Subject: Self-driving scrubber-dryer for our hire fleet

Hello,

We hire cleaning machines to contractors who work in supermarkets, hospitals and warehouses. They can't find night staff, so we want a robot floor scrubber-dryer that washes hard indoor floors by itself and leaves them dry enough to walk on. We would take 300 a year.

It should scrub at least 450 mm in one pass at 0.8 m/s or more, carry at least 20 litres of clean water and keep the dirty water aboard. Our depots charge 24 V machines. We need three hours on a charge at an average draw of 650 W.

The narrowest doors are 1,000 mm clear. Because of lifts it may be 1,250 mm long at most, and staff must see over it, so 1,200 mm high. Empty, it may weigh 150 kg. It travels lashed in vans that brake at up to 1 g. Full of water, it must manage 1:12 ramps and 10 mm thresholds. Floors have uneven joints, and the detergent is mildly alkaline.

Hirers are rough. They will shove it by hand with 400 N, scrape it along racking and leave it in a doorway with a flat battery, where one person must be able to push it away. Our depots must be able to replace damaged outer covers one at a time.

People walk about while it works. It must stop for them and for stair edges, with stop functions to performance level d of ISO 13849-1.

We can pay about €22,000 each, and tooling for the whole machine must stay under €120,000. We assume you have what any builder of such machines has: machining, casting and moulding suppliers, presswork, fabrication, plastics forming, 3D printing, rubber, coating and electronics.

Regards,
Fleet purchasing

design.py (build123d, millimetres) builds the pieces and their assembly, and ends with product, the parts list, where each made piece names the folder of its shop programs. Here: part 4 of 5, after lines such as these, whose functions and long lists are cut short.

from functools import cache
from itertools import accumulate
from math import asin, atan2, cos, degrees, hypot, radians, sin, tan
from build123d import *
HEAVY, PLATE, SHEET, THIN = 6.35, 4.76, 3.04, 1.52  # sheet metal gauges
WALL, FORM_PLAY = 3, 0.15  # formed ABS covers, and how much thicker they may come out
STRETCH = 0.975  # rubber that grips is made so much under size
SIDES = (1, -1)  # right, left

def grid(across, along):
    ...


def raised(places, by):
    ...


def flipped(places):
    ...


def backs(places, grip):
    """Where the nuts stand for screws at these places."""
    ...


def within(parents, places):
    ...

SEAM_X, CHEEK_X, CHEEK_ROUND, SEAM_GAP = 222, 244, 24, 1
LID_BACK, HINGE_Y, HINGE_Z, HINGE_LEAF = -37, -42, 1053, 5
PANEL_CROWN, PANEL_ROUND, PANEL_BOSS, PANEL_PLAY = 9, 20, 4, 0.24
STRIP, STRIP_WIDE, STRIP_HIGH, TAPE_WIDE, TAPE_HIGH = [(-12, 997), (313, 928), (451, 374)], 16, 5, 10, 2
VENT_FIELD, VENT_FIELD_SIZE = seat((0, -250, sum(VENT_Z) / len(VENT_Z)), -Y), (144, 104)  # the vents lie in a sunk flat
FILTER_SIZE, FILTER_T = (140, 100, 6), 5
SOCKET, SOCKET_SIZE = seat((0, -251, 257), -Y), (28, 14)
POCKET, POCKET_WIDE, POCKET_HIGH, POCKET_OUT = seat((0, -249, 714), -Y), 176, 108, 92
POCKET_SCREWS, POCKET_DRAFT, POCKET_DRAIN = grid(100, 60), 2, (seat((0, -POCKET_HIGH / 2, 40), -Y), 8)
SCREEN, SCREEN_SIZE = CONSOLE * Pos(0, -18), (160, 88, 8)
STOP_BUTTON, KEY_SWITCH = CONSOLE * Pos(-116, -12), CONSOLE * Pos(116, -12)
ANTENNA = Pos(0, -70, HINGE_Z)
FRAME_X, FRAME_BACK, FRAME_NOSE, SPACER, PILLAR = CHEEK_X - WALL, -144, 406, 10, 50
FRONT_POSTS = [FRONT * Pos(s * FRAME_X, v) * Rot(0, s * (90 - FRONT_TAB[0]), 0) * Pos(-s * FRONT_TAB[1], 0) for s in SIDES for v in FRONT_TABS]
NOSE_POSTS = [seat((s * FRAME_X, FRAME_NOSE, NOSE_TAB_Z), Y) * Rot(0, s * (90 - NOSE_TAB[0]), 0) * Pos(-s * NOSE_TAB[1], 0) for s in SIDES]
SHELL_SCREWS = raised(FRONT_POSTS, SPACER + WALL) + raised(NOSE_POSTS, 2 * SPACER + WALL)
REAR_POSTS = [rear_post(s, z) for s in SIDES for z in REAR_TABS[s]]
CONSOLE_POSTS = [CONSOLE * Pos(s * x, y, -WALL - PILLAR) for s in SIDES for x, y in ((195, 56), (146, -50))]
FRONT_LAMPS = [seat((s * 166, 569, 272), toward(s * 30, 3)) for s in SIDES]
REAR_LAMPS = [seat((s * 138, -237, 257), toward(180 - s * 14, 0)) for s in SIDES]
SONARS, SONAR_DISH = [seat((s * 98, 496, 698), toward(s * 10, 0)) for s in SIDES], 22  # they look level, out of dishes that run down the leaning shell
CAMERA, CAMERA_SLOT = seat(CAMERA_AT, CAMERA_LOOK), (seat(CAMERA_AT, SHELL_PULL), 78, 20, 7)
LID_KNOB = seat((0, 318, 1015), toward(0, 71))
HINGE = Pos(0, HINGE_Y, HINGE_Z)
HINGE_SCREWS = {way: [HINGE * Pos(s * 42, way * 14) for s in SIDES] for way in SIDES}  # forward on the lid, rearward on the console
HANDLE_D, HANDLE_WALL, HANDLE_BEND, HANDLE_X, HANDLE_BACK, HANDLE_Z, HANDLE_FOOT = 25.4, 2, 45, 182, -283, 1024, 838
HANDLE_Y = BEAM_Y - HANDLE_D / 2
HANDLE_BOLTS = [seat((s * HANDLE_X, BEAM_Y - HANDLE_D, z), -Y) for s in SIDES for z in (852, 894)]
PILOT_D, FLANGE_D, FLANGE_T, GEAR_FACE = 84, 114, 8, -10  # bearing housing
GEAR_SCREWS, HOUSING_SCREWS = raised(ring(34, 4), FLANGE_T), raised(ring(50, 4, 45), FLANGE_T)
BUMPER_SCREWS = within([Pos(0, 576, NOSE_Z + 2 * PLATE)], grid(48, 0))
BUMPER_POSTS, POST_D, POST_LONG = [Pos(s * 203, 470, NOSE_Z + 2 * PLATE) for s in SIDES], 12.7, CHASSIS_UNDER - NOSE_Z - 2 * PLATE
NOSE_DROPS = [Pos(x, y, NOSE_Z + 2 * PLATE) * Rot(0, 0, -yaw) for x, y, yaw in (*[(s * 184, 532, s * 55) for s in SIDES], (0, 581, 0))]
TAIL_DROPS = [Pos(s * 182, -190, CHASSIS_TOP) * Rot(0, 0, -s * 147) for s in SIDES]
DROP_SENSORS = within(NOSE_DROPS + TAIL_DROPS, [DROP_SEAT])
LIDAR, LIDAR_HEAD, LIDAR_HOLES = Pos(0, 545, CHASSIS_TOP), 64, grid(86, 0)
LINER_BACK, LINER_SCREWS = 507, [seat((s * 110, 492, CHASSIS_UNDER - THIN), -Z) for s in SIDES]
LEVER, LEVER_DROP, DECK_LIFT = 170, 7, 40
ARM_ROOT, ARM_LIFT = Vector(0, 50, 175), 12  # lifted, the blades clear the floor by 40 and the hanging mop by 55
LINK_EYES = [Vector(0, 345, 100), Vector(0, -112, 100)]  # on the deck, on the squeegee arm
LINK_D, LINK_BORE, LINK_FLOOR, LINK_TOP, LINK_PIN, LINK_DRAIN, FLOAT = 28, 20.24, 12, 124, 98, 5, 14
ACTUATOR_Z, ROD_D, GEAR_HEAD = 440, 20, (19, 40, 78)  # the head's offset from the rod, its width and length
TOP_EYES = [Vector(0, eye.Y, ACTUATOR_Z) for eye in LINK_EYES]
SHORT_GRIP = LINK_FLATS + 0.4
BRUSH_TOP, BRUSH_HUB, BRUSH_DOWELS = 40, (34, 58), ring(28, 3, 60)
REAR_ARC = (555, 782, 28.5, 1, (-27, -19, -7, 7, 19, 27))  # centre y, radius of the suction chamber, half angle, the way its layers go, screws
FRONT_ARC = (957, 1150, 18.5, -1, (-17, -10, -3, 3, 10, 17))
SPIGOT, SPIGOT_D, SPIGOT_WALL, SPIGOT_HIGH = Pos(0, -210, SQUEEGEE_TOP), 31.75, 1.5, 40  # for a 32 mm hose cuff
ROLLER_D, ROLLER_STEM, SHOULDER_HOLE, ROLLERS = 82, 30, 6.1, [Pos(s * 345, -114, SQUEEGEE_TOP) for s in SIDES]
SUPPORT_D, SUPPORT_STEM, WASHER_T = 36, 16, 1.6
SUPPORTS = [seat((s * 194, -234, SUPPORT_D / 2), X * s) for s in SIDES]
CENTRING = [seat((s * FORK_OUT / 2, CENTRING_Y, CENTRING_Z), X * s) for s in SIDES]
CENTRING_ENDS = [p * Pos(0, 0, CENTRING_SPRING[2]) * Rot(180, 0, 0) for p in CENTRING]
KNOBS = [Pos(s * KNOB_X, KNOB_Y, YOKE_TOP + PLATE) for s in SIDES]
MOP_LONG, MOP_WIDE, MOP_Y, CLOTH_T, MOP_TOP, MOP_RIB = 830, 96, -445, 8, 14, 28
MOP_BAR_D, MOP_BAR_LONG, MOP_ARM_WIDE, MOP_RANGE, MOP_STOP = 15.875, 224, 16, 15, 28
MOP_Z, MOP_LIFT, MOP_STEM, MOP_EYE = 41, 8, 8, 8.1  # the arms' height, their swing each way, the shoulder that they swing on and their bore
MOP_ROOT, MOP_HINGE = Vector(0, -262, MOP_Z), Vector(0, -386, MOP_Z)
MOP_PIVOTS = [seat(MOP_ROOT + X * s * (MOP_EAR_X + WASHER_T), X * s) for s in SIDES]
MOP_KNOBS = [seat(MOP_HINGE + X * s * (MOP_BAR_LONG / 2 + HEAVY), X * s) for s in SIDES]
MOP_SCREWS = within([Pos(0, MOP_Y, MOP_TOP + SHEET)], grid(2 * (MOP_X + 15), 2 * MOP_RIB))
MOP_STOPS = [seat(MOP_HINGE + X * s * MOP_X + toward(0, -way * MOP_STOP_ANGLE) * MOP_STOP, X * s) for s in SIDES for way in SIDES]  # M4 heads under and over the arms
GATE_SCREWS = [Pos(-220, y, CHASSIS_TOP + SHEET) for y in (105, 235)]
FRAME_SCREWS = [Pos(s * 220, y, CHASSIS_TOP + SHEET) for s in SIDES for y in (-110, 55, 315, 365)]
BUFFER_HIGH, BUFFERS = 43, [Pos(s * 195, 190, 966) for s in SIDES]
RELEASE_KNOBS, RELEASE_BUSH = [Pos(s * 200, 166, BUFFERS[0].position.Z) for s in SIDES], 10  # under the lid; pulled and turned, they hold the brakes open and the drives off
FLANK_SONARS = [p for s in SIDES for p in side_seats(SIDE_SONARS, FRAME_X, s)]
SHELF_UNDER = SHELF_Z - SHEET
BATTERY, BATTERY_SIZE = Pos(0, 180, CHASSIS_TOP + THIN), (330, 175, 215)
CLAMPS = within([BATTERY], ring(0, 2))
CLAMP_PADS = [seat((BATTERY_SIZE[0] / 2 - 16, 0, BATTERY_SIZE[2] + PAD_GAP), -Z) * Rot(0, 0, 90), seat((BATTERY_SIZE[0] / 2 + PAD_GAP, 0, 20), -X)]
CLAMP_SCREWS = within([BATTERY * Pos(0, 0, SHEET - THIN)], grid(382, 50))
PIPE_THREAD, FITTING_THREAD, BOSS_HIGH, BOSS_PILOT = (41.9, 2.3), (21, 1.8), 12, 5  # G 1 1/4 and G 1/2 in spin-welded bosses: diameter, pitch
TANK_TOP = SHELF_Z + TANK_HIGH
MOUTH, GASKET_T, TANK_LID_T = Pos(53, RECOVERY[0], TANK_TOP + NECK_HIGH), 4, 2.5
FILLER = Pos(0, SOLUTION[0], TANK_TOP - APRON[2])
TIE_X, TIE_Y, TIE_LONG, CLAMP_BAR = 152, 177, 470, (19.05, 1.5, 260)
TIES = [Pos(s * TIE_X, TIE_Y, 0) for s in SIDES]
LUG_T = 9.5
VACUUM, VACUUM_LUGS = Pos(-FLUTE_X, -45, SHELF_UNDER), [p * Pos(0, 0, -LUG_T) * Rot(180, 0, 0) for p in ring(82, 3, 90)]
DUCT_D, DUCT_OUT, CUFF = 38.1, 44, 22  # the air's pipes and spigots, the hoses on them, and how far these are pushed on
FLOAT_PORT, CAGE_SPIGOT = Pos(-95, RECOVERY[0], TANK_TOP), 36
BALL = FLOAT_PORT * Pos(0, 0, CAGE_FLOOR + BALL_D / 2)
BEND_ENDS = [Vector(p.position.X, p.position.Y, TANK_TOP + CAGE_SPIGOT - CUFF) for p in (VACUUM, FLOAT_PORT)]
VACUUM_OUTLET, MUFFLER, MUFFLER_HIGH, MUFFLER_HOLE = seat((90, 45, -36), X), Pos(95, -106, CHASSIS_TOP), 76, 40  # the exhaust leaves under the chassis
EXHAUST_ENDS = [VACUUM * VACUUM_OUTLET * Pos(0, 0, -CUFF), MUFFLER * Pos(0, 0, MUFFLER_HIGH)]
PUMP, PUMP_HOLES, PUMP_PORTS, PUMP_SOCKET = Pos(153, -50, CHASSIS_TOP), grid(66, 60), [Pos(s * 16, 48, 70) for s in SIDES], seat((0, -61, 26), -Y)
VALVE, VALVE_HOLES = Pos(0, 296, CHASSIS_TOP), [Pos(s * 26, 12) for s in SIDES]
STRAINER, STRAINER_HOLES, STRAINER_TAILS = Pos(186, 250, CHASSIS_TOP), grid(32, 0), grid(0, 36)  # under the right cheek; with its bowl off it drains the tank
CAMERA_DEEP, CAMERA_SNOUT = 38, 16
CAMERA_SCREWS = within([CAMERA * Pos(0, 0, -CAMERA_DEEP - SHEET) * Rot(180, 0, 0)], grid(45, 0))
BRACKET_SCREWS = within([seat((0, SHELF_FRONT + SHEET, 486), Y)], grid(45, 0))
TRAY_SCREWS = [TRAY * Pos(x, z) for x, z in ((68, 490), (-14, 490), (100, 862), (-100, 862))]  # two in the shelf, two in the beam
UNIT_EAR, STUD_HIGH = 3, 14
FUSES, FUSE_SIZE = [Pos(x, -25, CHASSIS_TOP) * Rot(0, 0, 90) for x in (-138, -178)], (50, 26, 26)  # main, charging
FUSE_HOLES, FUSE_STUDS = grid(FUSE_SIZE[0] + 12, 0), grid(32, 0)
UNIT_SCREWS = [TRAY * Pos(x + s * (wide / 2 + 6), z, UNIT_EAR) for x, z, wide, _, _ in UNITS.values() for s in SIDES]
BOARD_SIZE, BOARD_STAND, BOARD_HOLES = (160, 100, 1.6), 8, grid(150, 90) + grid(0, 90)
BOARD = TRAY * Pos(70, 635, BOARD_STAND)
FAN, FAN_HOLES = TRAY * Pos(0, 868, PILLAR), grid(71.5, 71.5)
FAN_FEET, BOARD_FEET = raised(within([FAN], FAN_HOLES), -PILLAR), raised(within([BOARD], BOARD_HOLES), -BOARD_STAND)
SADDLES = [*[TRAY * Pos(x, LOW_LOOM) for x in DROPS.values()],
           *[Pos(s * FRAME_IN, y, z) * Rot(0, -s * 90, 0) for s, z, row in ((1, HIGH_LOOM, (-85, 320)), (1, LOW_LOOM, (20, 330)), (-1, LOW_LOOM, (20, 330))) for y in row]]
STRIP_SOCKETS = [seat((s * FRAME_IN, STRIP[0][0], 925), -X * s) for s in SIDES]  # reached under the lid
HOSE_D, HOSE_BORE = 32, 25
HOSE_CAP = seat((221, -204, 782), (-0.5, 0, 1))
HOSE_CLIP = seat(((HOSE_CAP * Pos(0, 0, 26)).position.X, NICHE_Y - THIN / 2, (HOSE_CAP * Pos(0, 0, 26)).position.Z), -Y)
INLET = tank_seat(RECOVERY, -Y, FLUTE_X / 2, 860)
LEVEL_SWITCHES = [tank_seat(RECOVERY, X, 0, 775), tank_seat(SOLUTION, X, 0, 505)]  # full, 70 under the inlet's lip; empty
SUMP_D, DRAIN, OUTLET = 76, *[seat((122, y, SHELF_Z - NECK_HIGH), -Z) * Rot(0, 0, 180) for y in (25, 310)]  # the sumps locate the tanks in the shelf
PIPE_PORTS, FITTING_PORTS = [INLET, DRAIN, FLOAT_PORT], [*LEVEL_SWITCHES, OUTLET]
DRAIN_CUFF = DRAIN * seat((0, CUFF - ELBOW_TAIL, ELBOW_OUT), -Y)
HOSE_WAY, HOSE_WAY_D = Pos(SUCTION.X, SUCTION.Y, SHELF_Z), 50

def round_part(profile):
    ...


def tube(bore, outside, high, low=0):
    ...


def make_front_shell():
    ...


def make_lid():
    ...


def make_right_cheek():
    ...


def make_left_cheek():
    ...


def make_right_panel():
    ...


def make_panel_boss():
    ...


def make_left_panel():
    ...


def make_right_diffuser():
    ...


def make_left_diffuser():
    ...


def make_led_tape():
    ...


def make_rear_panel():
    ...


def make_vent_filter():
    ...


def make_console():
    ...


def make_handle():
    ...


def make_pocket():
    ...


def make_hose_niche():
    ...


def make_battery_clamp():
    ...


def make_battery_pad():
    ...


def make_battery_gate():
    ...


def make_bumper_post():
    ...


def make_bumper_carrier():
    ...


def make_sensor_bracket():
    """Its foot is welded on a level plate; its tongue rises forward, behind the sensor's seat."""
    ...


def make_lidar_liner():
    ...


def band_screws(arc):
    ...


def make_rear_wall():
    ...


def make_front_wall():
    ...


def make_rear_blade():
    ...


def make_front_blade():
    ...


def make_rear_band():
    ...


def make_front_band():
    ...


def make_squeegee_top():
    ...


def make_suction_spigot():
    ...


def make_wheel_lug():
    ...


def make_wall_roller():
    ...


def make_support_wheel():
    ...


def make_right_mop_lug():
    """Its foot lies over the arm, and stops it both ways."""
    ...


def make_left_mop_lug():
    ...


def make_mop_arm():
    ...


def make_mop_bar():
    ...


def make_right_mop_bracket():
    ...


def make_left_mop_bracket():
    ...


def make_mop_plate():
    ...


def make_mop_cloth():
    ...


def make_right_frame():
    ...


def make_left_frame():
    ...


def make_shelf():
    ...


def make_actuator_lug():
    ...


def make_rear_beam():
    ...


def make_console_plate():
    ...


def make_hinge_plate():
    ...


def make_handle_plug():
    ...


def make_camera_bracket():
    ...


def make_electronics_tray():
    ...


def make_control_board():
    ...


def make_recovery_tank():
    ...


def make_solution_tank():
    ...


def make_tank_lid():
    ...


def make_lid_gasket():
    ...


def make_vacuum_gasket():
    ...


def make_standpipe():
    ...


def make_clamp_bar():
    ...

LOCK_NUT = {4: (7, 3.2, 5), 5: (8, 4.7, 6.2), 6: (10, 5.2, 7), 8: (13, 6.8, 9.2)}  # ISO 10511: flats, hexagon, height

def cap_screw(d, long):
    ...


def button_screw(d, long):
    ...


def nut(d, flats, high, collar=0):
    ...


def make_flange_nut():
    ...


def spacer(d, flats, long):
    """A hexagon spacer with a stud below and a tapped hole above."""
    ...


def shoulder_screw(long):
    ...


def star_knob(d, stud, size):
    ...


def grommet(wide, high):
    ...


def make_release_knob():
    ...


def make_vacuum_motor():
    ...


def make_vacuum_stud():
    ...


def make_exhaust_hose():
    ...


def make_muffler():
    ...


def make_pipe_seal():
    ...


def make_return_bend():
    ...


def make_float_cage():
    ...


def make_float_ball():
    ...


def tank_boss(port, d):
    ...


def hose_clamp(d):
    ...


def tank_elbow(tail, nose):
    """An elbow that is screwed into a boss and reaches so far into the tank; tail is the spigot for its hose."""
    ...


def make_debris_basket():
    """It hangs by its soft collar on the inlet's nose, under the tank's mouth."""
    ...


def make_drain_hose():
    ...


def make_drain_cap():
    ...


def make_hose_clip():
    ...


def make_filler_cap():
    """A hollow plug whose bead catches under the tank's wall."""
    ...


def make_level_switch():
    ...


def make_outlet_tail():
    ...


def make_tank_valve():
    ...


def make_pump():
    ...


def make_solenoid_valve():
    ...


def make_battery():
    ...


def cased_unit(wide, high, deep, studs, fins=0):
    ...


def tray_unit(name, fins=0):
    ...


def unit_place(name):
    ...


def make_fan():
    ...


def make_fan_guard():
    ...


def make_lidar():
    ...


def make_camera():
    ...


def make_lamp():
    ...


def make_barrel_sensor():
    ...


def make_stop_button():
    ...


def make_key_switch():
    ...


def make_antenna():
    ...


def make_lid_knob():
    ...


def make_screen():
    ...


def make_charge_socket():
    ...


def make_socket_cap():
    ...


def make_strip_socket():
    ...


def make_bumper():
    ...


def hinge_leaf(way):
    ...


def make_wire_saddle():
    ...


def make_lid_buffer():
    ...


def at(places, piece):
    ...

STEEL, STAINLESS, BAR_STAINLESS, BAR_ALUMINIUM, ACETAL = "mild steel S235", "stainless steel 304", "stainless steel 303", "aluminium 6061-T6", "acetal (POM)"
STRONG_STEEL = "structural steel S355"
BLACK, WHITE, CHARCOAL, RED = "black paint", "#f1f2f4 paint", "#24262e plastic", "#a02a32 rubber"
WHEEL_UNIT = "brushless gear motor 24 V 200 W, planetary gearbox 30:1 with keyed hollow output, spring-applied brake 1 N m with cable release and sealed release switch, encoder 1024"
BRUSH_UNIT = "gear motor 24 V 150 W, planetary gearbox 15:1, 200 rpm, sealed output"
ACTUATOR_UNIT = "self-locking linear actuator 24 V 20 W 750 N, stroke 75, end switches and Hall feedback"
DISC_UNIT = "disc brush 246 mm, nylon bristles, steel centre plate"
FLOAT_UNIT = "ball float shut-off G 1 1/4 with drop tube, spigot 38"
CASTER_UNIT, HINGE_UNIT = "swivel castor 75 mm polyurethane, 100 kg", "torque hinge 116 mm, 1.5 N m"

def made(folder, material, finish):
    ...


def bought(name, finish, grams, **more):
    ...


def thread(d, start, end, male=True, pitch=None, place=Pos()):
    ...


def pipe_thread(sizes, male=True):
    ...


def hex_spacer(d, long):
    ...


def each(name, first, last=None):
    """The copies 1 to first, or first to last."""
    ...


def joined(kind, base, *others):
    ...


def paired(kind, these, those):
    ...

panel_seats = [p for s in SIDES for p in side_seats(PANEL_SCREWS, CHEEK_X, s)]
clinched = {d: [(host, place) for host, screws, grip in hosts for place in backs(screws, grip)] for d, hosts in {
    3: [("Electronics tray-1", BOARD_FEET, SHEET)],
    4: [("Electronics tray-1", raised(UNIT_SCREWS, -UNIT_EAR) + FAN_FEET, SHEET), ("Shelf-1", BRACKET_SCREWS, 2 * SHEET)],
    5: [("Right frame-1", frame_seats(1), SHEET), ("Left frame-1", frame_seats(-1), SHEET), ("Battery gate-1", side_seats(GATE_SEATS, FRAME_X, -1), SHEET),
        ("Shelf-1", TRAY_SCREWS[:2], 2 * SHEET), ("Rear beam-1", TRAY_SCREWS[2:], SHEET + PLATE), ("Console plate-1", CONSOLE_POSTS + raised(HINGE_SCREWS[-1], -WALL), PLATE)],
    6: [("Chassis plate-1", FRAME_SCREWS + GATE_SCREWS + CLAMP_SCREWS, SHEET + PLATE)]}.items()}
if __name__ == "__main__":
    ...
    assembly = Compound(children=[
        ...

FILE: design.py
        *at(CENTRING + CENTRING_ENDS, cap_screw(6, 12)),  # Spring seat screw
        *at(backs(CENTRING, SHEET) + backs(CENTRING_ENDS, PLATE), nut(6, *LOCK_NUT[6])),  # Spring seat nut
        Location() * make_squeegee_top(),  # Squeegee top-1
        Location() * make_rear_wall(),  # Rear wall-1
        Location() * make_front_wall(),  # Front wall-1
        SPIGOT * make_suction_spigot(),  # Suction spigot-1
        *at(raised(SUPPORTS, -WASHER_T), make_wheel_lug()),  # Wheel lug
        *at(raised(KNOBS, -2 * PLATE - SHEET - 6.5), nut(8, 14, 6.5)),  # Weld nut
        Location() * make_rear_blade(),  # Rear blade-1
        Location() * make_front_blade(),  # Front blade-1
        Location() * make_rear_band(),  # Rear band-1
        Location() * make_front_band(),  # Front band-1
        *at(band_screws(REAR_ARC) + band_screws(FRONT_ARC), button_screw(4, 10)),  # Band screw
        *at(ROLLERS, make_wall_roller()),  # Wall roller
        *at(ROLLERS, shoulder_screw(ROLLER_STEM)),  # Roller screw
        *at(backs(ROLLERS, SHEET), nut(6, *LOCK_NUT[6])),  # Roller nut
        *at(SUPPORTS, make_support_wheel()),  # Support wheel
        *at(SUPPORTS, shoulder_screw(SUPPORT_STEM)),  # Support screw
        *at(raised(SUPPORTS, -WASHER_T), tube(6.4, 12, WASHER_T)),  # Support washer
        *at(backs(SUPPORTS, WASHER_T + SHEET), make_flange_nut()),  # Support nut
        *at(KNOBS, star_knob(8, 20, 40)),  # Star knob
        Location() * make_right_mop_lug(),  # Right mop lug-1
        Location() * make_left_mop_lug(),  # Left mop lug-1
        *at(MOP_PIVOTS, shoulder_screw(MOP_STEM)),  # Mop pivot screw
        *at(raised(MOP_PIVOTS, -WASHER_T), tube(6.4, 12, WASHER_T)),  # Mop pivot washer
        *at(within([Pos(MOP_ROOT)], grid(MOP_BAR_LONG + HEAVY, 0)), make_mop_arm()),  # Mop arm
        Pos(MOP_HINGE) * make_mop_bar(),  # Mop bar-1
        *at(MOP_KNOBS, star_knob(6, 20, 28)),  # Mop knob
        Location() * make_right_mop_bracket(),  # Right mop bracket-1
        Location() * make_left_mop_bracket(),  # Left mop bracket-1
        *at(MOP_STOPS, cap_screw(4, 10)),  # Mop stop screw
        *at(backs(MOP_STOPS, SHEET), nut(4, *LOCK_NUT[4])),  # Mop stop nut
        Pos(0, MOP_Y, CLOTH_T) * make_mop_plate(),  # Mop plate-1
        *at(MOP_SCREWS, button_screw(4, 8)),  # Mop screw
        Pos(0, MOP_Y) * make_mop_cloth(),  # Mop cloth-1
        Location() * make_right_frame(),  # Right frame-1
        Location() * make_left_frame(),  # Left frame-1
        Location() * make_shelf(),  # Shelf-1
        *at(within([Pos(eye) for eye in TOP_EYES], grid(SHORT_GRIP - SHEET, 0)), make_actuator_lug()),  # Actuator lug
        HOSE_WAY * grommet(HOSE_WAY_D, HOSE_WAY_D),  # Hose grommet-1
        Location() * make_rear_beam(),  # Rear beam-1
        Location() * make_console_plate(),  # Console plate-1
        Location() * make_hose_niche(),  # Hose niche-1
        *at(FRAME_SCREWS + GATE_SCREWS + CLAMP_SCREWS, cap_screw(6, 14)),  # Frame screw
        BATTERY * make_battery(),  # Battery-1

        *at(CLAMPS, make_battery_clamp()),  # Battery clamp
        *at(within(CLAMPS, CLAMP_PADS), make_battery_pad()),  # Battery pad
        Location() * make_battery_gate(),  # Battery gate-1
        PUMP * make_pump(),  # Pump-1
        VALVE * make_solenoid_valve(),  # Solenoid valve-1
        LIDAR * make_lidar(),  # Lidar-1
        *at(raised(within([PUMP], PUMP_HOLES) + within([VALVE], VALVE_HOLES) + within([LIDAR], LIDAR_HOLES) + within(FUSES, FUSE_HOLES), UNIT_EAR), cap_screw(4, 8)),  # Foot screw
        VACUUM * make_vacuum_motor(),  # Vacuum motor-1
        VACUUM * make_vacuum_gasket(),  # Vacuum gasket-1
        *at(raised(within([VACUUM], VACUUM_LUGS), -LUG_T), make_vacuum_stud()),  # Vacuum stud
        *at(within([VACUUM], VACUUM_LUGS), nut(5, *LOCK_NUT[5])),  # Vacuum nut
        Location() * make_exhaust_hose(),  # Exhaust hose-1
        MUFFLER * make_muffler(),  # Muffler-1
        Location() * make_recovery_tank(),  # Recovery tank-1
        Location() * make_solution_tank(),  # Solution tank-1
        MOUTH * make_lid_gasket(),  # Lid gasket-1
        MOUTH * Pos(0, 0, GASKET_T) * make_tank_lid(),  # Tank lid-1
        FILLER * make_filler_cap(),  # Filler cap-1
        *at(PIPE_PORTS, tank_boss("pipe", PIPE_THREAD[0])),  # Pipe boss
        *at(FITTING_PORTS, tank_boss("fitting", FITTING_THREAD[0])),  # Fitting boss
        VACUUM * make_pipe_seal(),  # Pipe seal-1
        VACUUM * make_standpipe(),  # Standpipe-1
        Location() * make_return_bend(),  # Return bend-1
        *at([Pos(end) for end in BEND_ENDS] + [end * Rot(0, 0, 180) for end in EXHAUST_ENDS], hose_clamp(DUCT_OUT)),  # Duct clamp
        FLOAT_PORT * make_float_cage(),  # Float cage-1
        BALL * make_float_ball(),  # Float ball-1
        INLET * tank_elbow(32, 56),  # Inlet elbow-1
        INLET * Pos(0, 0, -28) * make_debris_basket(),  # Debris basket-1
        DRAIN * tank_elbow(HOSE_BORE / STRETCH, BOSS_PILOT),  # Drain fitting-1
        Location() * make_drain_hose(),  # Drain hose-1
        DRAIN_CUFF * hose_clamp(HOSE_D),  # Hose clamp-1
        HOSE_CAP * make_drain_cap(),  # Drain cap-1
        HOSE_CLIP * make_hose_clip(),  # Hose clip-1
        HOSE_CLIP * Pos(0, 0, -THIN) * Rot(180, 0, 0) * button_screw(5, 10),  # Clip screw-1
        *at(LEVEL_SWITCHES, make_level_switch()),  # Level switch
        OUTLET * make_outlet_tail(),  # Outlet tail-1
        STRAINER * make_tank_valve(),  # Tank valve-1
        *at(within([STRAINER], STRAINER_HOLES), cap_screw(5, 12)),  # Valve screw
        *at(RELEASE_KNOBS, make_release_knob()),  # Release knob
        *at(backs(RELEASE_KNOBS, SHEET), nut(RELEASE_BUSH, 14, 4)),  # Release nut
        *at(raised(TIES, SHELF_UNDER - 7 + TIE_LONG), round_part([(0, -TIE_LONG), (3, -TIE_LONG), (3, 0), (0, 0)])),  # Tie rod
        *at(raised(TIES, TANK_TOP), make_clamp_bar()),  # Clamp bar
        *at(flipped(raised(TIES, SHELF_UNDER)) + raised(TIES, TANK_TOP + CLAMP_BAR[0]), nut(6, *LOCK_NUT[6])),  # Tie nut
        Location() * make_electronics_tray(),  # Electronics tray-1
        *at(TRAY_SCREWS, cap_screw(5, 12)),  # Tray screw
        unit_place("computer") * tray_unit("computer", 14),  # Computer-1
        unit_place("wheel driver") * tray_unit("wheel driver", 9),  # Wheel driver-1
        unit_place("brush driver") * tray_unit("brush driver", 9),  # Brush driver-1
        unit_place("contactor") * tray_unit("contactor"),  # Contactor-1
        unit_place("safety relay") * tray_unit("safety relay"),  # Safety relay-1
        FUSES[0] * cased_unit(*FUSE_SIZE, FUSE_STUDS),  # Main fuse-1
        FUSES[1] * cased_unit(*FUSE_SIZE, FUSE_STUDS),  # Charge fuse-1
        unit_place("converter") * tray_unit("converter", 6),  # Converter-1
        *at(UNIT_SCREWS, cap_screw(4, 10)),  # Unit screw
        *at(BOARD_FEET, spacer(3, 5.5, BOARD_STAND)),  # Board spacer
        BOARD * make_control_board(),  # Control board-1
        *at(raised(within([BOARD], BOARD_HOLES), BOARD_SIZE[2]), cap_screw(3, 6)),  # Board screw
        *at(FAN_FEET, spacer(4, 7, PILLAR)),  # Fan pillar
        FAN * make_fan(),  # Fan-1
        FAN * Pos(0, 0, 25) * make_fan_guard(),  # Fan guard-1
        *at(raised(within([FAN], FAN_HOLES), 26.6), button_screw(4, 35)),  # Fan screw
        *at(SADDLES, make_wire_saddle()),  # Wire saddle
        *at(STRIP_SOCKETS, make_strip_socket()),  # Strip socket
        Location() * make_camera_bracket(),  # Camera bracket-1
        CAMERA * make_camera(),  # Depth camera-1
        *at(CAMERA_SCREWS, cap_screw(4, 8)),  # Camera screw
        *at(BRACKET_SCREWS, cap_screw(4, 10)),  # Bracket screw
        Location() * make_lidar_liner(),  # Lidar liner-1
        *at(LINER_SCREWS, button_screw(4, 6)),  # Liner screw
        Location() * make_bumper_carrier(),  # Bumper carrier-1
        *at(NOSE_DROPS + TAIL_DROPS, make_sensor_bracket()),  # Sensor bracket
        Location() * make_bumper(),  # Bumper-1
        *at(BUMPER_SCREWS, button_screw(6, 20)),  # Bumper screw
        *at(backs(BUMPER_SCREWS, 2 * PLATE), nut(6, *LOCK_NUT[6])),  # Bumper nut
        *at(BUMPER_POSTS, make_bumper_post()),  # Bumper post
        *at(raised(BUMPER_POSTS, POST_LONG + PLATE) + backs(BUMPER_POSTS, PLATE), button_screw(5, 14)),  # Post screw
        *at(FRONT_POSTS + REAR_POSTS, spacer(5, 8, SPACER)),  # Cover spacer
        *at(NOSE_POSTS, spacer(5, 8, 2 * SPACER)),  # Nose spacer
        *at(CONSOLE_POSTS, spacer(5, 8, PILLAR)),  # Console pillar
        Location() * make_front_shell(),  # Front shell-1
        Location() * make_rear_panel(),  # Rear panel-1
        VENT_FIELD * Pos(0, 0, -WALL - FILTER_T) * make_vent_filter(),  # Vent filter-1
        Location() * make_console(),  # Console-1
        *at(SHELL_SCREWS + raised(REAR_POSTS, SPACER + WALL) + raised(CONSOLE_POSTS, PILLAR + WALL + FORM_PLAY), button_screw(5, 10)),  # Cover screw
        *at(FRONT_LAMPS + REAR_LAMPS, make_lamp()),  # Lamp
        *at(SONARS + FLANK_SONARS, make_barrel_sensor()),  # Sonar
        *at(DROP_SENSORS, make_barrel_sensor()),  # Drop sensor
        STOP_BUTTON * Pos(0, 0, FORM_PLAY) * make_stop_button(),  # Stop button-1
        KEY_SWITCH * Pos(0, 0, FORM_PLAY) * make_key_switch(),  # Key switch-1
        *at(backs([*FRONT_LAMPS, *REAR_LAMPS, STOP_BUTTON, KEY_SWITCH], WALL), nut(22, 26, 4)),  # Panel nut
        *at(backs(SONARS, WALL) + backs(FLANK_SONARS, SHEET) + backs(DROP_SENSORS, THIN), nut(18, 22, 4)),  # Sensor nut
        SCREEN * Pos(0, 0, FORM_PLAY) * make_screen(),  # Screen-1
        ANTENNA * make_antenna(),  # Antenna-1
        SOCKET * make_charge_socket(),  # Charge socket-1
        SOCKET * make_socket_cap(),  # Socket cap-1
        POCKET * make_pocket(),  # Pocket-1
        *at(backs(within([POCKET], POCKET_SCREWS), WALL), button_screw(4, 12)),  # Pocket screw
        *at(raised(within([POCKET], POCKET_SCREWS), WALL), nut(4, *LOCK_NUT[4])),  # Pocket nut
        Location() * make_handle(),  # Handle-1
        *at([Pos(s * HANDLE_X, HANDLE_Y, HANDLE_FOOT) for s in SIDES], make_handle_plug()),  # Handle plug
        *at(backs(HANDLE_BOLTS, HANDLE_D + PLATE), button_screw(6, 40)),  # Handle screw
        *at(HANDLE_BOLTS, nut(6, *LOCK_NUT[6])),  # Handle nut
        Location() * make_right_cheek(),  # Right cheek-1
        Location() * make_left_cheek(),  # Left cheek-1
        *at([Pos(), Pos(0.5 - TAPE_HIGH - 2 * CHEEK_X, 0, 0)], make_led_tape()),  # LED tape
        Location() * make_right_diffuser(),  # Right diffuser-1
        Location() * make_left_diffuser(),  # Left diffuser-1
        Location() * make_right_panel(),  # Right panel-1
        Location() * make_left_panel(),  # Left panel-1
        *at(panel_seats, make_panel_boss()),  # Panel boss
        *at(raised(panel_seats, PANEL_BOSS + WALL + PANEL_PLAY), button_screw(5, 16)),  # Panel screw
        Location() * make_lid(),  # Lid-1
        HINGE * hinge_leaf(-1),  # Fixed leaf-1
        HINGE * hinge_leaf(1),  # Lid leaf-1
        *at(raised(HINGE_SCREWS[1] + HINGE_SCREWS[-1], HINGE_LEAF), button_screw(5, 20)),  # Hinge screw
        HINGE * Pos(0, 0, -WALL) * make_hinge_plate(),  # Hinge plate-1
        *at(backs(HINGE_SCREWS[1], WALL + SHEET), nut(5, *LOCK_NUT[5])),  # Hinge nut
        LID_KNOB * make_lid_knob(),  # Lid knob-1
        *at(backs([LID_KNOB, ANTENNA], WALL), nut(6, *LOCK_NUT[6])),  # Stud nut
        *at(BUFFERS, make_lid_buffer()),  # Lid buffer
    ])

    # Screws that have no lock nut carry a thread-locking patch
    pieces = {
        "Chassis plate": made("chassis_plate", STEEL, BLACK),
        "Drive box": made("drive_box", STEEL, BLACK),
        "Box wall": made("box_wall", STEEL, BLACK),
        "Tip lug": made("tip_lug", STEEL, BLACK),
        "Tip roller": made("tip_roller", ACETAL, "black plastic"),
        "Chassis rib": made("chassis_rib", STEEL, BLACK),
        "Nose plate": made("nose_plate", STEEL, BLACK),
        "Lever bracket": made("lever_bracket", STEEL, BLACK),
        "Arm bracket": made("arm_bracket", STEEL, BLACK),
        "Battery tray": made("battery_tray", STEEL, BLACK),
        "Clinch nut M3": {"bought": "CLINCH M3"},
        "Clinch nut M4": {"bought": "CLINCH M4"},
        "Clinch nut M5": {"bought": "CLINCH M5"},
        "Clinch nut M6": {"bought": "CLINCH M6"},
        "Loom grommet": bought("oval grommet 210 x 26", "black rubber", 12, material="rubber"),
        "Grommet": bought("grommet 20", "black rubber", 2, material="rubber"),
        "Feed grommet": bought("grommet 25", "black rubber", 3, material="rubber"),
        "Caster plate": bought(CASTER_UNIT, "zinc steel", 250),
        "Caster fork": bought(CASTER_UNIT, "zinc steel", 190),
        "Caster wheel": bought(CASTER_UNIT, "dark grey plastic", 140),
        "Caster screw": {"bought": "ISO7380 M8x20", "finish": "stainless steel"},
        "Caster nut": {"bought": "ISO7040 M8", "finish": "stainless steel"},
        "Bearing housing": made("bearing_housing", BAR_ALUMINIUM, "black anodised aluminium"),
        "Axle": made("axle", BAR_STAINLESS, "stainless steel"),
        "Bearing outer ring": {"bought": "BEARING 6004"},
        "Bearing inner ring": {"bought": "BEARING 6004"},
        "Circlip": bought("circlip DIN 472 42 x 1.75", "blackened steel", 5, material="spring steel", flexible=True),
        "Shaft seal": bought("radial shaft seal 20 x 42 x 6 NBR", "black rubber", 12, material="rubber NBR"),
        "Axle key": bought("parallel key DIN 6885 A 5x5x20", "steel", 3),
        "Wheel gear case": bought(WHEEL_UNIT, "aluminium", 750, threads=[thread(5, GEAR_FACE, GEAR_FACE - 10, False, place=p) for p in GEAR_SCREWS]),
        "Wheel gear output": bought(WHEEL_UNIT, "steel", 700),
        "Wheel stator": bought(WHEEL_UNIT, BLACK, 1150),
        "Wheel rotor": bought(WHEEL_UNIT, "steel", 600),
        "Wheel brake": bought(WHEEL_UNIT, "zinc steel", 450),
        "Release switch": bought(WHEEL_UNIT, "black plastic", 5),
        "Wheel encoder": bought(WHEEL_UNIT, "black plastic", 50),
        "Gear screw": {"bought": "ISO4762 M5x25", "finish": "stainless steel"},
        "Housing screw": {"bought": "ISO4762 M6x16", "finish": "stainless steel"},
        "Wheel rim": made("wheel_rim", BAR_ALUMINIUM, "aluminium"),
        "Tyre": bought("press-on polyurethane tyre 200 x 58", "#6f6e70 plastic", 900, material="TPU"),
        "Hub washer": made("hub_washer", STAINLESS, BLACK),
        "Hub screw": {"bought": "ISO7380 M6x16", "finish": "stainless steel"},
        "Lever": made("lever", STEEL, BLACK),
        "Pivot bush": bought("flanged polymer bush 10 x 12 x 6", "dark grey plastic", 1, material="PA6"),
        "Long pin": made("long_pin", BAR_STAINLESS, "stainless steel"),
        "Short pin": made("short_pin", BAR_STAINLESS, "stainless steel"),
        "E-clip": {"bought": "DIN6799 8"},
        "Actuator case": bought(ACTUATOR_UNIT, "aluminium", 750),
        "Actuator rod": bought(ACTUATOR_UNIT, "stainless steel", 150),
        "Slotted link": made("slotted_link", "brass C360", BLACK),
        "Load spring": made("load_spring", STAINLESS, "stainless steel"),
        "Link spacer": made("link_spacer", ACETAL, "black plastic"),
        "Deck plate": made("deck_plate", STAINLESS, BLACK),
        "Deck cheek": made("deck_cheek", STAINLESS, BLACK),
        "Deck rib": made("deck_rib", STAINLESS, BLACK),
        "Deck skirt": made("deck_skirt", "rubber NR", RED),
        "Skirt strip": made("skirt_strip", STAINLESS, "#3a1418 paint"),
        "Skirt screw": {"bought": "ISO7380 M5x14", "finish": "stainless steel"},
        "Skirt nut": {"bought": "ISO7040 M5", "finish": "stainless steel"},
        "Brush gear case": bought(BRUSH_UNIT, BLACK, 700),
        "Brush gear output": bought(BRUSH_UNIT, "steel", 650, threads=[thread(5, BRUSH_HUB[0] + 0.5, BRUSH_HUB[0] + 12.5, False)]),
        "Brush stator": bought(BRUSH_UNIT, BLACK, 1450),
        "Brush rotor": bought(BRUSH_UNIT, "steel", 800),
        "Motor screw": {"bought": "ISO4762 M6x20", "finish": "stainless steel"},
        "Motor nut": {"bought": "ISO7040 M6", "finish": "stainless steel"},
        "Brush key": bought("parallel key DIN 6885 A 5x5x20", "steel", 3),
        "Brush hub": made("brush_hub", BAR_ALUMINIUM, "aluminium"),
        "Drive dowel": {"bought": "ISO2338 6x16"},
        "Pot magnet": bought("neodymium pot magnet 32 x 7 with bore, 200 N", "chrome", 35),
        "Magnet screw": {"bought": "ISO7380 M5x12", "finish": "stainless steel"},
        "Brush": bought(DISC_UNIT, "#23264a plastic", 630, material="PP"),
        "Brush plate": bought(DISC_UNIT, "zinc steel", 20, material=STEEL),
        "Hose nipple": bought("hose nipple M8 for 8 mm hose", "stainless steel", 9, threads=[thread(8, 0, -7)]),
        "Nipple nut": {"bought": "ISO4035 M8", "finish": "stainless steel"},
        "Arm cheek": made("arm_cheek", STEEL, BLACK),
        "Arm tube": made("arm_tube", STEEL, BLACK),
        "Arm web": made("arm_web", STEEL, BLACK),
        "Arm foot": made("arm_foot", STEEL, BLACK),
        "Swing bush": bought("flanged polymer bush 16 x 18 x 5.5", "dark grey plastic", 1, material="PA6"),
        "Thrust washer": made("thrust_washer", ACETAL, "black plastic"),
        "Swing sleeve": made("swing_sleeve", BAR_STAINLESS, "stainless steel"),
        "Swing screw": {"bought": "ISO7380 M8x30", "finish": "stainless steel"},
        "Swing nut": {"bought": "ISO7040 M8"},
        "Yoke": made("yoke", STRONG_STEEL, BLACK),
        "Stop bolt": {"bought": "ISO4762 M8x16", "finish": "stainless steel"},
        "Stop nut": {"bought": "ISO7040 M8", "finish": "stainless steel"},
        "Centring spring": made("centring_spring", STAINLESS, "stainless steel"),
        "Spring seat screw": {"bought": "ISO4762 M6x12", "finish": "stainless steel"},
        "Spring seat nut": {"bought": "ISO7040 M6", "finish": "stainless steel"},
        "Squeegee top": made("squeegee_top", STAINLESS, "stainless steel"),
        "Rear wall": made("rear_wall", STAINLESS, "stainless steel"),
        "Front wall": made("front_wall", STAINLESS, "stainless steel"),
        "Suction spigot": made("suction_spigot", STAINLESS, "stainless steel"),
        "Wheel lug": made("wheel_lug", STAINLESS, "stainless steel"),
        "Weld nut": bought("weld nut DIN 929 M8 A2", "stainless steel", 6, material=STAINLESS, threads=[thread(8, 6.5, 0, False)]),
        "Rear blade": made("rear_blade", "rubber NR", RED),
        "Front blade": made("front_blade", "rubber NR", RED),
        "Rear band": made("rear_band", STAINLESS, "stainless steel"),
        "Front band": made("front_band", STAINLESS, "stainless steel"),
        "Band screw": {"bought": "ISO7380 M4x10", "finish": "stainless steel"},
        "Wall roller": made("wall_roller", ACETAL, "#5c6068 plastic"),
        "Roller screw": bought("shoulder screw ISO 7379 8 x 30 M6 A2", "stainless steel", 18, threads=[thread(6, 0, -11)]),
        "Roller nut": {"bought": "ISO7040 M6", "finish": "stainless steel"},
        "Support wheel": made("support_wheel", ACETAL, "#77797f plastic"),
        "Support screw": bought("shoulder screw ISO 7379 8 x 16 M6 A2", "stainless steel", 13, threads=[thread(6, 0, -11)]),
        "Support washer": {"bought": "ISO7089 M6", "finish": "stainless steel"},
        "Support nut": bought("serrated flange lock nut DIN 6923 M6 A2", "stainless steel", 3, threads=[thread(6, 0, 6, False)]),
        "Star knob": bought("star knob 40 with stainless stud M8 x 20", "black plastic", 30, threads=[thread(8, 0, -20)]),
        "Right mop lug": made("right_mop_lug", STEEL, BLACK),
        "Left mop lug": made("left_mop_lug", STEEL, BLACK),
        "Mop pivot screw": bought("shoulder screw ISO 7379 8 x 8 M6 A2", "stainless steel", 10, threads=[thread(6, 0, -11)]),
        "Mop pivot washer": {"bought": "ISO7089 M6", "finish": "stainless steel"},
        "Mop arm": made("mop_arm", STRONG_STEEL, BLACK),
        "Mop bar": made("mop_bar", BAR_ALUMINIUM, "black anodised aluminium"),
        "Mop knob": bought("star knob 28 with stainless stud M6 x 20", "black plastic", 14, threads=[thread(6, 0, -20)]),
        "Right mop bracket": made("right_mop_bracket", STEEL, BLACK),
        "Left mop bracket": made("left_mop_bracket", STEEL, BLACK),
        "Mop stop screw": {"bought": "ISO4762 M4x10", "finish": "stainless steel"},
        "Mop stop nut": {"bought": "ISO10511 M4", "finish": "stainless steel"},
        "Mop plate": made("mop_plate", BAR_ALUMINIUM, "aluminium"),
        "Mop screw": {"bought": "ISO7380 M4x8", "finish": "stainless steel"},
        "Mop cloth": made("mop_cloth", "felt", "#d9d6e2 felt"),
        "Right frame": made("right_frame", STEEL, BLACK),
        "Left frame": made("left_frame", STEEL, BLACK),
        "Shelf": made("shelf", STEEL, BLACK),
        "Actuator lug": made("actuator_lug", STEEL, BLACK),
        "Hose grommet": bought("grommet 50", "black rubber", 5, material="rubber"),
        "Rear beam": made("rear_beam", STEEL, BLACK),
        "Console plate": made("console_plate", STEEL, BLACK),
        "Hose niche": made("hose_niche", STEEL, BLACK),
        "Frame screw": {"bought": "ISO4762 M6x14", "finish": "stainless steel"},
        "Battery": bought("LiFePO4 battery pack 25.6 V 80 Ah IP65 with BMS protection, thermistor and diode-blocked charging port", "#2b4a7a plastic", 19000),
        "Battery clamp": made("battery_clamp", STEEL, BLACK),
        "Battery pad": made("battery_pad", "foam", "black foam"),
        "Battery gate": made("battery_gate", STEEL, BLACK),
        "Pump": bought("diaphragm pump 24 V 20 W 2 L/min", "dark grey plastic", 550),
        "Solenoid valve": bought("solenoid valve 24 V 5 W normally closed, twin outlet", "black plastic", 180),
        "Lidar": bought("planar safety lidar sensor 24 V 4 W, selectable protective fields on two OSSD outputs, Ethernet, IP65", "black plastic", 300),
        "Foot screw": {"bought": "ISO4762 M4x8", "finish": "stainless steel"},
        "Vacuum motor": bought("tangential bypass vacuum motor 24 V 300 W", "zinc steel", 2100),
        "Vacuum gasket": made("vacuum_gasket", "foam", "black foam"),
        "Vacuum stud": bought("weld stud ISO 13918 PT M5 x 20", "steel", 3, material=STEEL, threads=[thread(5, 1, 20)]),
        "Vacuum nut": {"bought": "ISO7040 M5", "finish": "stainless steel"},
        "Exhaust hose": bought("wire-reinforced corrugated duct hose 38, least bend radius 45", "black rubber", 110, material="rubber EPDM"),
        "Muffler": bought("foam-lined exhaust muffler 38 with rubber grommet nose 40", "black rubber", 120, material="rubber"),
        "Recovery tank": made("recovery_tank", "HDPE", "#55585c plastic"),
        "Solution tank": made("solution_tank", "HDPE", "#dfe6ea plastic"),
        "Lid gasket": made("lid_gasket", "foam", "black foam"),
        "Tank lid": made("tank_lid", "PETG", "clear"),
        "Filler cap": bought("push-in filler cap 100 EPDM", "#2f62b0 rubber", 70, material="rubber EPDM"),
        "Pipe boss": bought("spin-weld boss G 1 1/4 HDPE", "black plastic", 14, material="HDPE", threads=pipe_thread(PIPE_THREAD, False)),
        "Fitting boss": bought("spin-weld boss G 1/2 HDPE", "black plastic", 8, material="HDPE", threads=pipe_thread(FITTING_THREAD, False)),
        "Pipe seal": bought("pipe grommet 38 EPDM", "black rubber", 15, material="rubber EPDM"),
        "Standpipe": made("standpipe", "PVC", "grey plastic"),
        "Return bend": bought("moulded return bend 180 degrees, bore 38, EPDM", "black rubber", 95, material="rubber EPDM"),
        "Duct clamp": bought("worm-drive hose clip 32 to 50", "stainless steel", 18),
        "Float cage": bought(FLOAT_UNIT, "white plastic", 60, material="PP", threads=pipe_thread(PIPE_THREAD)),
        "Float ball": bought(FLOAT_UNIT, "white plastic", 20, material="PP"),  # hollow
        "Inlet elbow": bought("tank elbow G 1 1/4, for 32 mm cuff", "black plastic", 70, material="PP", threads=pipe_thread(PIPE_THREAD)),
        "Debris basket": bought("soft debris basket with collar 38", "black plastic", 70, material="TPE"),
        "Drain fitting": bought("tank elbow G 1 1/4, for 25 mm hose", "black plastic", 45, material="PP", threads=pipe_thread(PIPE_THREAD)),
        "Drain hose": bought("drain hose 25 x 32 EPDM", "black rubber", 280, material="rubber EPDM"),
        "Hose clamp": bought("worm-drive hose clip 25 to 40", "stainless steel", 15),
        "Drain cap": bought("drain hose cuff with cap", "black rubber", 70, material="rubber EPDM"),
        "Hose clip": bought("rubber hose clip 40 with M5 insert", "black rubber", 10, material="rubber EPDM", threads=[thread(5, 0, 10, False)]),
        "Clip screw": {"bought": "ISO7380 M5x10", "finish": "stainless steel"},
        "Level switch": bought("float level switch 24 V, G 1/2", "white plastic", 20, material="PP", threads=pipe_thread(FITTING_THREAD)),
        "Outlet tail": bought("hose tail G 1/2 for 12 mm hose", "black plastic", 10, material="PP", threads=pipe_thread(FITTING_THREAD)),
        "Tank valve": bought("ball valve with bowl strainer, tails for 12 mm hose", "black plastic", 130, material="PP", threads=[thread(5, -PLATE, -PLATE - 10, False, place=p) for p in STRAINER_HOLES]),
        "Valve screw": {"bought": "ISO4762 M5x12", "finish": "stainless steel"},
        "Release knob": bought("turn-to-lock pull knob M10 with Bowden cable", "#e0b020 plastic", 25, threads=[thread(RELEASE_BUSH, 0, -14, pitch=1)]),
        "Release nut": bought("panel nut M10 x 1", "zinc steel", 3, threads=[thread(RELEASE_BUSH, 0, 4, False, 1)]),
        "Tie rod": {"bought": f"ROD M6x{TIE_LONG}"},
        "Clamp bar": made("clamp_bar", "aluminium 6063-T6", "aluminium"),
        "Tie nut": {"bought": "ISO7040 M6", "finish": "stainless steel"},
        "Electronics tray": made("electronics_tray", "aluminium 5052-H32", "aluminium"),
        "Tray screw": {"bought": "ISO4762 M5x12", "finish": "stainless steel"},
        "Computer": bought("fanless computer 12 V 25 W", "dark grey paint", 1100),
        "Wheel driver": bought("two-axis servo driver 24 V 2 x 30 A peak, RS-485", BLACK, 380),
        "Brush driver": bought("three-channel driver for brushes and vacuum 24 V 3 x 20 A, RS-485", "aluminium", 380),
        "Contactor": bought("contactor 24 V 100 A with mirror contact", "black plastic", 300),
        "Safety relay": bought("configurable safety relay 24 V 8 A, PL d, 16 inputs, 8k2 edge input, speed and direction monitor for two axes, RS-485", "#e0b020 plastic", 280),
        "Main fuse": bought("fuse 80 A with 10 A control branch in holder, 32 V", "#b03020 plastic", 70),
        "Charge fuse": bought("fuse 50 A in holder, 32 V", "#b03020 plastic", 60),
        "Converter": bought("DC-DC converter 24 V to 12 V 5 A", "aluminium", 130),
        "Unit screw": {"bought": "ISO4762 M4x10", "finish": "stainless steel"},
        "Board spacer": hex_spacer(3, BOARD_STAND),
        "Control board": made("control_board", "FR4", "green"),
        "Board screw": {"bought": "ISO4762 M3x6", "finish": "stainless steel"},
        "Fan pillar": hex_spacer(4, PILLAR),
        "Fan": bought("fan 80 x 25, 24 V 2 W", "black plastic", 80),
        "Fan guard": bought("wire finger guard 80", "chrome", 15),
        "Fan screw": {"bought": "ISO7380 M4x35", "finish": "stainless steel"},
        "Wire saddle": bought("self-adhesive locking wire saddle 28", "white plastic", 3, material="PA6"),
        "Strip socket": bought("sealed two-pole connector 24 V in self-adhesive holder", "black plastic", 5, material="PA6"),
        "Camera bracket": made("camera_bracket", "aluminium 5052-H32", "aluminium"),
        "Depth camera": bought("depth camera USB 3, 5 V 3 W", "black plastic", 75, threads=[thread(4, -CAMERA_DEEP, 7 - CAMERA_DEEP, False, place=p) for p in grid(45, 0)]),
        "Camera screw": {"bought": "ISO4762 M4x8", "finish": "stainless steel"},
        "Bracket screw": {"bought": "ISO4762 M4x10", "finish": "stainless steel"},
        "Lidar liner": made("lidar_liner", "aluminium 5052-H32", WHITE),
        "Liner screw": {"bought": "ISO7380 M4x6", "finish": "stainless steel"},
        "Bumper carrier": made("bumper_carrier", STEEL, BLACK),
        "Sensor bracket": made("sensor_bracket", STEEL, BLACK),
        "Bumper": bought("pressure-sensitive safety edge switch 32 x 21 EPDM with 8k2 end resistor, 24 V", "#2c2c34 rubber", 380, material="rubber EPDM"),
        "Bumper screw": {"bought": "ISO7380 M6x20", "finish": "stainless steel"},
        "Bumper nut": {"bought": "ISO7040 M6", "finish": "stainless steel"},
        "Bumper post": made("bumper_post", BAR_ALUMINIUM, "black anodised aluminium"),
        "Post screw": {"bought": "ISO7380 M5x14", "finish": "stainless steel"},
        "Cover spacer": hex_spacer(5, SPACER),
        "Nose spacer": hex_spacer(5, 2 * SPACER),
        "Console pillar": hex_spacer(5, PILLAR),
        "Front shell": made("front_shell", "ABS", WHITE),
        "Rear panel": made("rear_panel", "ABS", WHITE),
        "Vent filter": made("vent_filter", "foam", "#4a3a34 foam"),
        "Console": made("console", "ABS", CHARCOAL),
        "Cover screw": {"bought": "ISO7380 M5x10", "finish": "stainless steel"},
        "Lamp": bought("blue LED panel lamp M22, 24 V 1 W", "#7d6bff plastic", 20, threads=[thread(22, 0, -14, pitch=1)]),
        "Sonar": bought("ultrasonic sensor M18, 24 V 0.5 W, RS-485", "black plastic", 25, threads=[thread(18, 0, -14, pitch=1)]),
        "Drop sensor": bought("laser distance sensor M18, 24 V 0.5 W, switching window, test input", "black plastic", 25, threads=[thread(18, 0, -14, pitch=1)]),
        "Stop button": bought("latching emergency stop switch M22, 2 NC, 24 V", "#c0281e plastic", 45, threads=[thread(22, 0, -14, pitch=1)]),
        "Key switch": bought("key switch M22, 24 V 10 A", "chrome", 45, threads=[thread(22, 0, -14, pitch=1)]),
        "Panel nut": bought("panel nut M22 x 1", "black plastic", 2, threads=[thread(22, 0, 4, False, 1)]),
        "Sensor nut": bought("panel nut M18 x 1", "black plastic", 2, threads=[thread(18, 0, 4, False, 1)]),
        "Screen": bought("touch screen 7 inch 12 V 4 W with adhesive gasket", "#4d4c46 plastic", 380),
        "Antenna": bought("stub antenna 2.4 GHz, M6 stud", "white plastic", 6, threads=[thread(6, 0, -11)]),
        "Charge socket": bought("snap-in charging socket 29 V 40 A, plug-on leads", "black plastic", 12, material="PA6"),
        "Socket cap": bought("sealing cap for the charging socket", "black rubber", 3, material="rubber EPDM"),
        "Pocket": made("pocket", "ABS", CHARCOAL),
        "Pocket screw": {"bought": "ISO7380 M4x12", "finish": "stainless steel"},
        "Pocket nut": {"bought": "ISO10511 M4", "finish": "stainless steel"},
        "Handle": made("handle", STEEL, "#26282d paint"),
        "Handle plug": made("handle_plug", BAR_ALUMINIUM, "aluminium"),
        "Handle screw": {"bought": "ISO7380 M6x40", "finish": "stainless steel"},
        "Handle nut": {"bought": "ISO7040 M6", "finish": "stainless steel"},
        "Right cheek": made("right_cheek", "ABS", CHARCOAL),
        "Left cheek": made("left_cheek", "ABS", CHARCOAL),
        "LED tape": bought("zigzag LED tape 8 mm 24 V 5 W, self-adhesive", "white plastic", 15),
        "Right diffuser": made("right_diffuser", "acrylic", "#c9f1ff plastic"),
        "Left diffuser": made("left_diffuser", "acrylic", "#c9f1ff plastic"),
        "Right panel": made("right_panel", "ABS", WHITE),
        "Left panel": made("left_panel", "ABS", WHITE),
        "Panel boss": made("panel_boss", "ABS", "white plastic"),
        "Panel screw": {"bought": "ISO7380 M5x16", "finish": "stainless steel"},
        "Lid": made("lid", "ABS", WHITE),
        "Fixed leaf": bought(HINGE_UNIT, BLACK, 70),
        "Lid leaf": bought(HINGE_UNIT, BLACK, 60),
        "Hinge screw": {"bought": "ISO7380 M5x20", "finish": "stainless steel"},
        "Hinge plate": made("hinge_plate", STAINLESS, "stainless steel"),
        "Hinge nut": {"bought": "ISO7040 M5", "finish": "stainless steel"},
        "Lid knob": bought("pull knob 12 with M6 stud", "stainless steel", 8, threads=[thread(6, 0, -11)]),
        "Stud nut": {"bought": "ISO7040 M6", "finish": "stainless steel"},
        "Lid buffer": bought(f"rubber buffer 16 x {BUFFER_HIGH} with M5 stud", "black rubber", 12, material="rubber", threads=[thread(5, 0, -6)]),
    }

    HANDS = ((1, "right"), (2, "left"))
    bodies = {
        "frame": ["Chassis plate-1"],
        **{f"{side} wheel": [*(f"{name}-{k}" for name in ("Axle", "Wheel gear output", "Wheel rim", "Tyre", "Hub washer", "Hub screw")),
                             *each("Bearing inner ring", 2 * k - 1, 2 * k), *each("Axle key", 2 * k - 1, 2 * k)] for k, side in HANDS},
        **{f"{side} wheel rotor": [f"Wheel rotor-{k}"] for k, side in HANDS},
        "caster fork": ["Caster fork-1"],
        "caster wheel": ["Caster wheel-1"],
        "lower lever": ["Lever-1", *each("Pivot bush", 4)],
        "upper lever": ["Lever-2", *each("Pivot bush", 5, 8)],
        "deck": ["Deck plate-1", *each("Deck cheek", 2), *each("Deck skirt", 2), *each("Skirt strip", 2), *each("Skirt screw", 12), *each("Brush gear case", 2), *each("Brush stator", 2),
                 "Deck rib-1", *each("Skirt nut", 12), *each("Motor screw", 8), *each("Motor nut", 8), *each("Hose nipple", 2), *each("Nipple nut", 2),
                 *each("Long pin", 2), "Long pin-6", *each("E-clip", 2), "E-clip-6", *each("Link spacer", 2)],
        **{f"{side} brush": [*(f"{name}-{k}" for name in ("Brush gear output", "Brush key", "Brush hub", "Pot magnet", "Magnet screw", "Brush", "Brush plate")),
                             *each("Drive dowel", 3 * k - 2, 3 * k)] for k, side in HANDS},
        **{f"{side} brush rotor": [f"Brush rotor-{k}"] for k, side in HANDS},
        "deck actuator": ["Actuator case-1"],
        "deck rod": ["Actuator rod-1", "Short pin-1", "E-clip-8"],
        "deck link": ["Slotted link-1", "Load spring-1"],
        "squeegee actuator": ["Actuator case-2"],
        "squeegee rod": ["Actuator rod-2", "Short pin-2", "E-clip-9"],
        "squeegee link": ["Slotted link-2", "Load spring-2"],
        "squeegee arm": [*each("Arm cheek", 2), "Arm foot-1", "Swing bush-1", "Long pin-5", "Long pin-7", "E-clip-5", "E-clip-7", *each("Link spacer", 3, 4),
                         "Arm tube-1", "Arm web-1", *each("Spring seat screw", 2), *each("Spring seat nut", 2), *each("Centring spring", 2)],
        "squeegee": ["Yoke-1", "Thrust washer-1", "Swing sleeve-1", "Swing screw-1", "Swing nut-1", "Stop bolt-1", "Stop nut-1", "Squeegee top-1",
                     *each("Spring seat screw", 3, 4), *each("Spring seat nut", 3, 4), *each("Roller nut", 2), *each("Support washer", 2), *each("Support nut", 2),
                     *(f"{end} {name}-1" for end in ("Rear", "Front") for name in ("wall", "blade", "band")), "Suction spigot-1", *each("Band screw", 12), "Right mop lug-1", "Left mop lug-1",
                     *(copy for name in ("Wheel lug", "Weld nut", "Roller screw", "Support screw", "Star knob", "Mop pivot screw", "Mop pivot washer") for copy in each(name, 2))],
        **{f"{side} wall roller": [f"Wall roller-{k}"] for k, side in HANDS},
        **{f"{side} support wheel": [f"Support wheel-{k}"] for k, side in HANDS},
        **{f"{side} tip roller": [f"Tip roller-{k}"] for k, side in HANDS},
        "mop arms": ["Mop bar-1", *each("Mop arm", 2), *each("Mop knob", 2)],
        "mop": ["Mop plate-1", "Mop cloth-1", "Right mop bracket-1", "Left mop bracket-1", *each("Mop screw", 4), *each("Mop stop screw", 4), *each("Mop stop nut", 4)],
        "float ball": ["Float ball-1"],
        "lid": ["Lid-1", "Lid leaf-1", "Hinge plate-1", *each("Hinge screw", 2), *each("Hinge nut", 2), "Lid knob-1", "Stud nut-1"],
    }

    joins = [
        # MIG fillet welds on the painted frames, TIG on the stainless deck and squeegee
        *joined("weld", "Chassis plate-1", "Drive box-1", "Box wall-1", *each("Chassis rib", 2), "Arm bracket-1", "Battery tray-1", *each("Sensor bracket", 4, 5)),
        *joined("weld", "Nose plate-1", *each("Chassis rib", 2)),
        *joined("weld", "Box wall-1", "Lever bracket-1", "Drive box-1", *each("Chassis rib", 2)),
        *joined("weld", "Right frame-1", "Shelf-1", "Rear beam-1", "Console plate-1", "Hose niche-1"),
        *joined("weld", "Left frame-1", "Shelf-1", "Rear beam-1", "Console plate-1"),
        *joined("weld", "Shelf-1", *each("Actuator lug", 4), *each("Vacuum stud", 3)),
        *joined("weld", "Drive box-1", *each("Tip lug", 4)),
        *joined("weld", "Bumper carrier-1", *each("Sensor bracket", 3)),
        *joined("weld", "Deck plate-1", "Deck rib-1", *each("Deck cheek", 2)),
        *[join for cheek in each("Arm cheek", 2) for join in joined("weld", cheek, "Arm foot-1", "Arm tube-1", "Arm web-1")],
        *joined("weld", "Squeegee top-1", "Rear wall-1", "Front wall-1", "Suction spigot-1", *each("Wheel lug", 2), *each("Weld nut", 2)),
        *joined("press", "Chassis plate-1", "Loom grommet-1", *each("Grommet", 4), *each("Feed grommet", 2)),
        *[join for k in (1, 2) for join in (
            *joined("press", f"Bearing housing-{k}", *each("Bearing outer ring", 2 * k - 1, 2 * k), f"Shaft seal-{k}"),
            *joined("press", f"Axle-{k}", *each("Bearing inner ring", 2 * k - 1, 2 * k)),
            *joined("press", f"Lever-{k}", *each("Pivot bush", 4 * k - 3, 4 * k)),
            *joined("press", f"Brush hub-{k}", *each("Drive dowel", 3 * k - 2, 3 * k)))],
        *paired("press", each("Tyre", 2), each("Wheel rim", 2)),
        *paired("magnet", each("Brush plate", 2), each("Pot magnet", 2)),
        *joined("press", "Arm bracket-1", *each("Pivot bush", 9, 10)),
        *[[f"Clinch nut M{d}-{k}", host, "press"] for d, nuts in clinched.items() for k, (host, _) in enumerate(nuts, 1)],
        *joined("press", "Shelf-1", *each("Grommet", 5, 6), "Pipe seal-1"),
        *joined("glue", "Battery clamp-1", *each("Battery pad", 2)), *joined("glue", "Battery clamp-2", *each("Battery pad", 3, 4)),
        *paired("glue", each("Strip socket", 2), ["Right frame-1", "Left frame-1"]),
        *paired("glue", each("Wire saddle", len(SADDLES)), ["Electronics tray-1"] * 5 + ["Right frame-1"] * 4 + ["Left frame-1"] * 2),
        ["Hose grommet-1", "Shelf-1", "press"], ["Swing bush-1", "Arm foot-1", "press"],
        ["Mop cloth-1", "Mop plate-1", "glue"],  # hook tape is stuck to the plate and the cloth peels off it
        *joined("weld", "Recovery tank-1", *each("Pipe boss", 3), "Fitting boss-1"),  # spin welds; the pipe threads are sealed with PTFE tape
        *joined("weld", "Solution tank-1", *each("Fitting boss", 2, 3)),
        *paired("clamp", ["Hose clamp-1", *each("Duct clamp", 4)], ["Drain hose-1"] + ["Return bend-1"] * 2 + ["Exhaust hose-1"] * 2),
        *joined("press", "Return bend-1", "Standpipe-1", "Float cage-1"),
        *joined("press", "Exhaust hose-1", "Vacuum motor-1", "Muffler-1"),
        *joined("press", "Drain hose-1", "Drain fitting-1", "Drain cap-1"),
        ["Pipe seal-1", "Standpipe-1", "press"], ["Debris basket-1", "Inlet elbow-1", "press"], ["Muffler-1", "Chassis plate-1", "press"], ["Drain cap-1", "Hose clip-1", "clamp"],
        ["Filler cap-1", "Solution tank-1", "press"], ["Socket cap-1", "Charge socket-1", "press"], ["Vent filter-1", "Rear panel-1", "glue"],
        ["Lid gasket-1", "Tank lid-1", "glue"], ["Lid gasket-1", "Recovery tank-1", "rests"],  # the vacuum draws the lid down on its foam
        ["Vacuum gasket-1", "Shelf-1", "glue"], ["Bumper-1", "Bumper carrier-1", "glue"], ["Screen-1", "Console-1", "glue"], ["Charge socket-1", "Rear panel-1", "snap"],
        *joined("glue", "Right cheek-1", "LED tape-1", "Right diffuser-1"), *joined("glue", "Left cheek-1", "LED tape-2", "Left diffuser-1"),
        *joined("glue", "Right panel-1", *each("Panel boss", 8)), *joined("glue", "Left panel-1", *each("Panel boss", 9, 16)),
    ]

    ARM_STROKE = ACTUATOR_Z - LINK_EYES[1].Z - (TOP_EYES[1] - ARM_ROOT - (LINK_EYES[1] - ARM_ROOT).rotate(Axis.X, -ARM_LIFT)).length
    STROKES = {"deck": DECK_LIFT + FLOAT, "squeegee": round(ARM_STROKE) + FLOAT}
    LIFTED = {"squeegee actuator": STROKES["squeegee"], "squeegee float": -FLOAT}
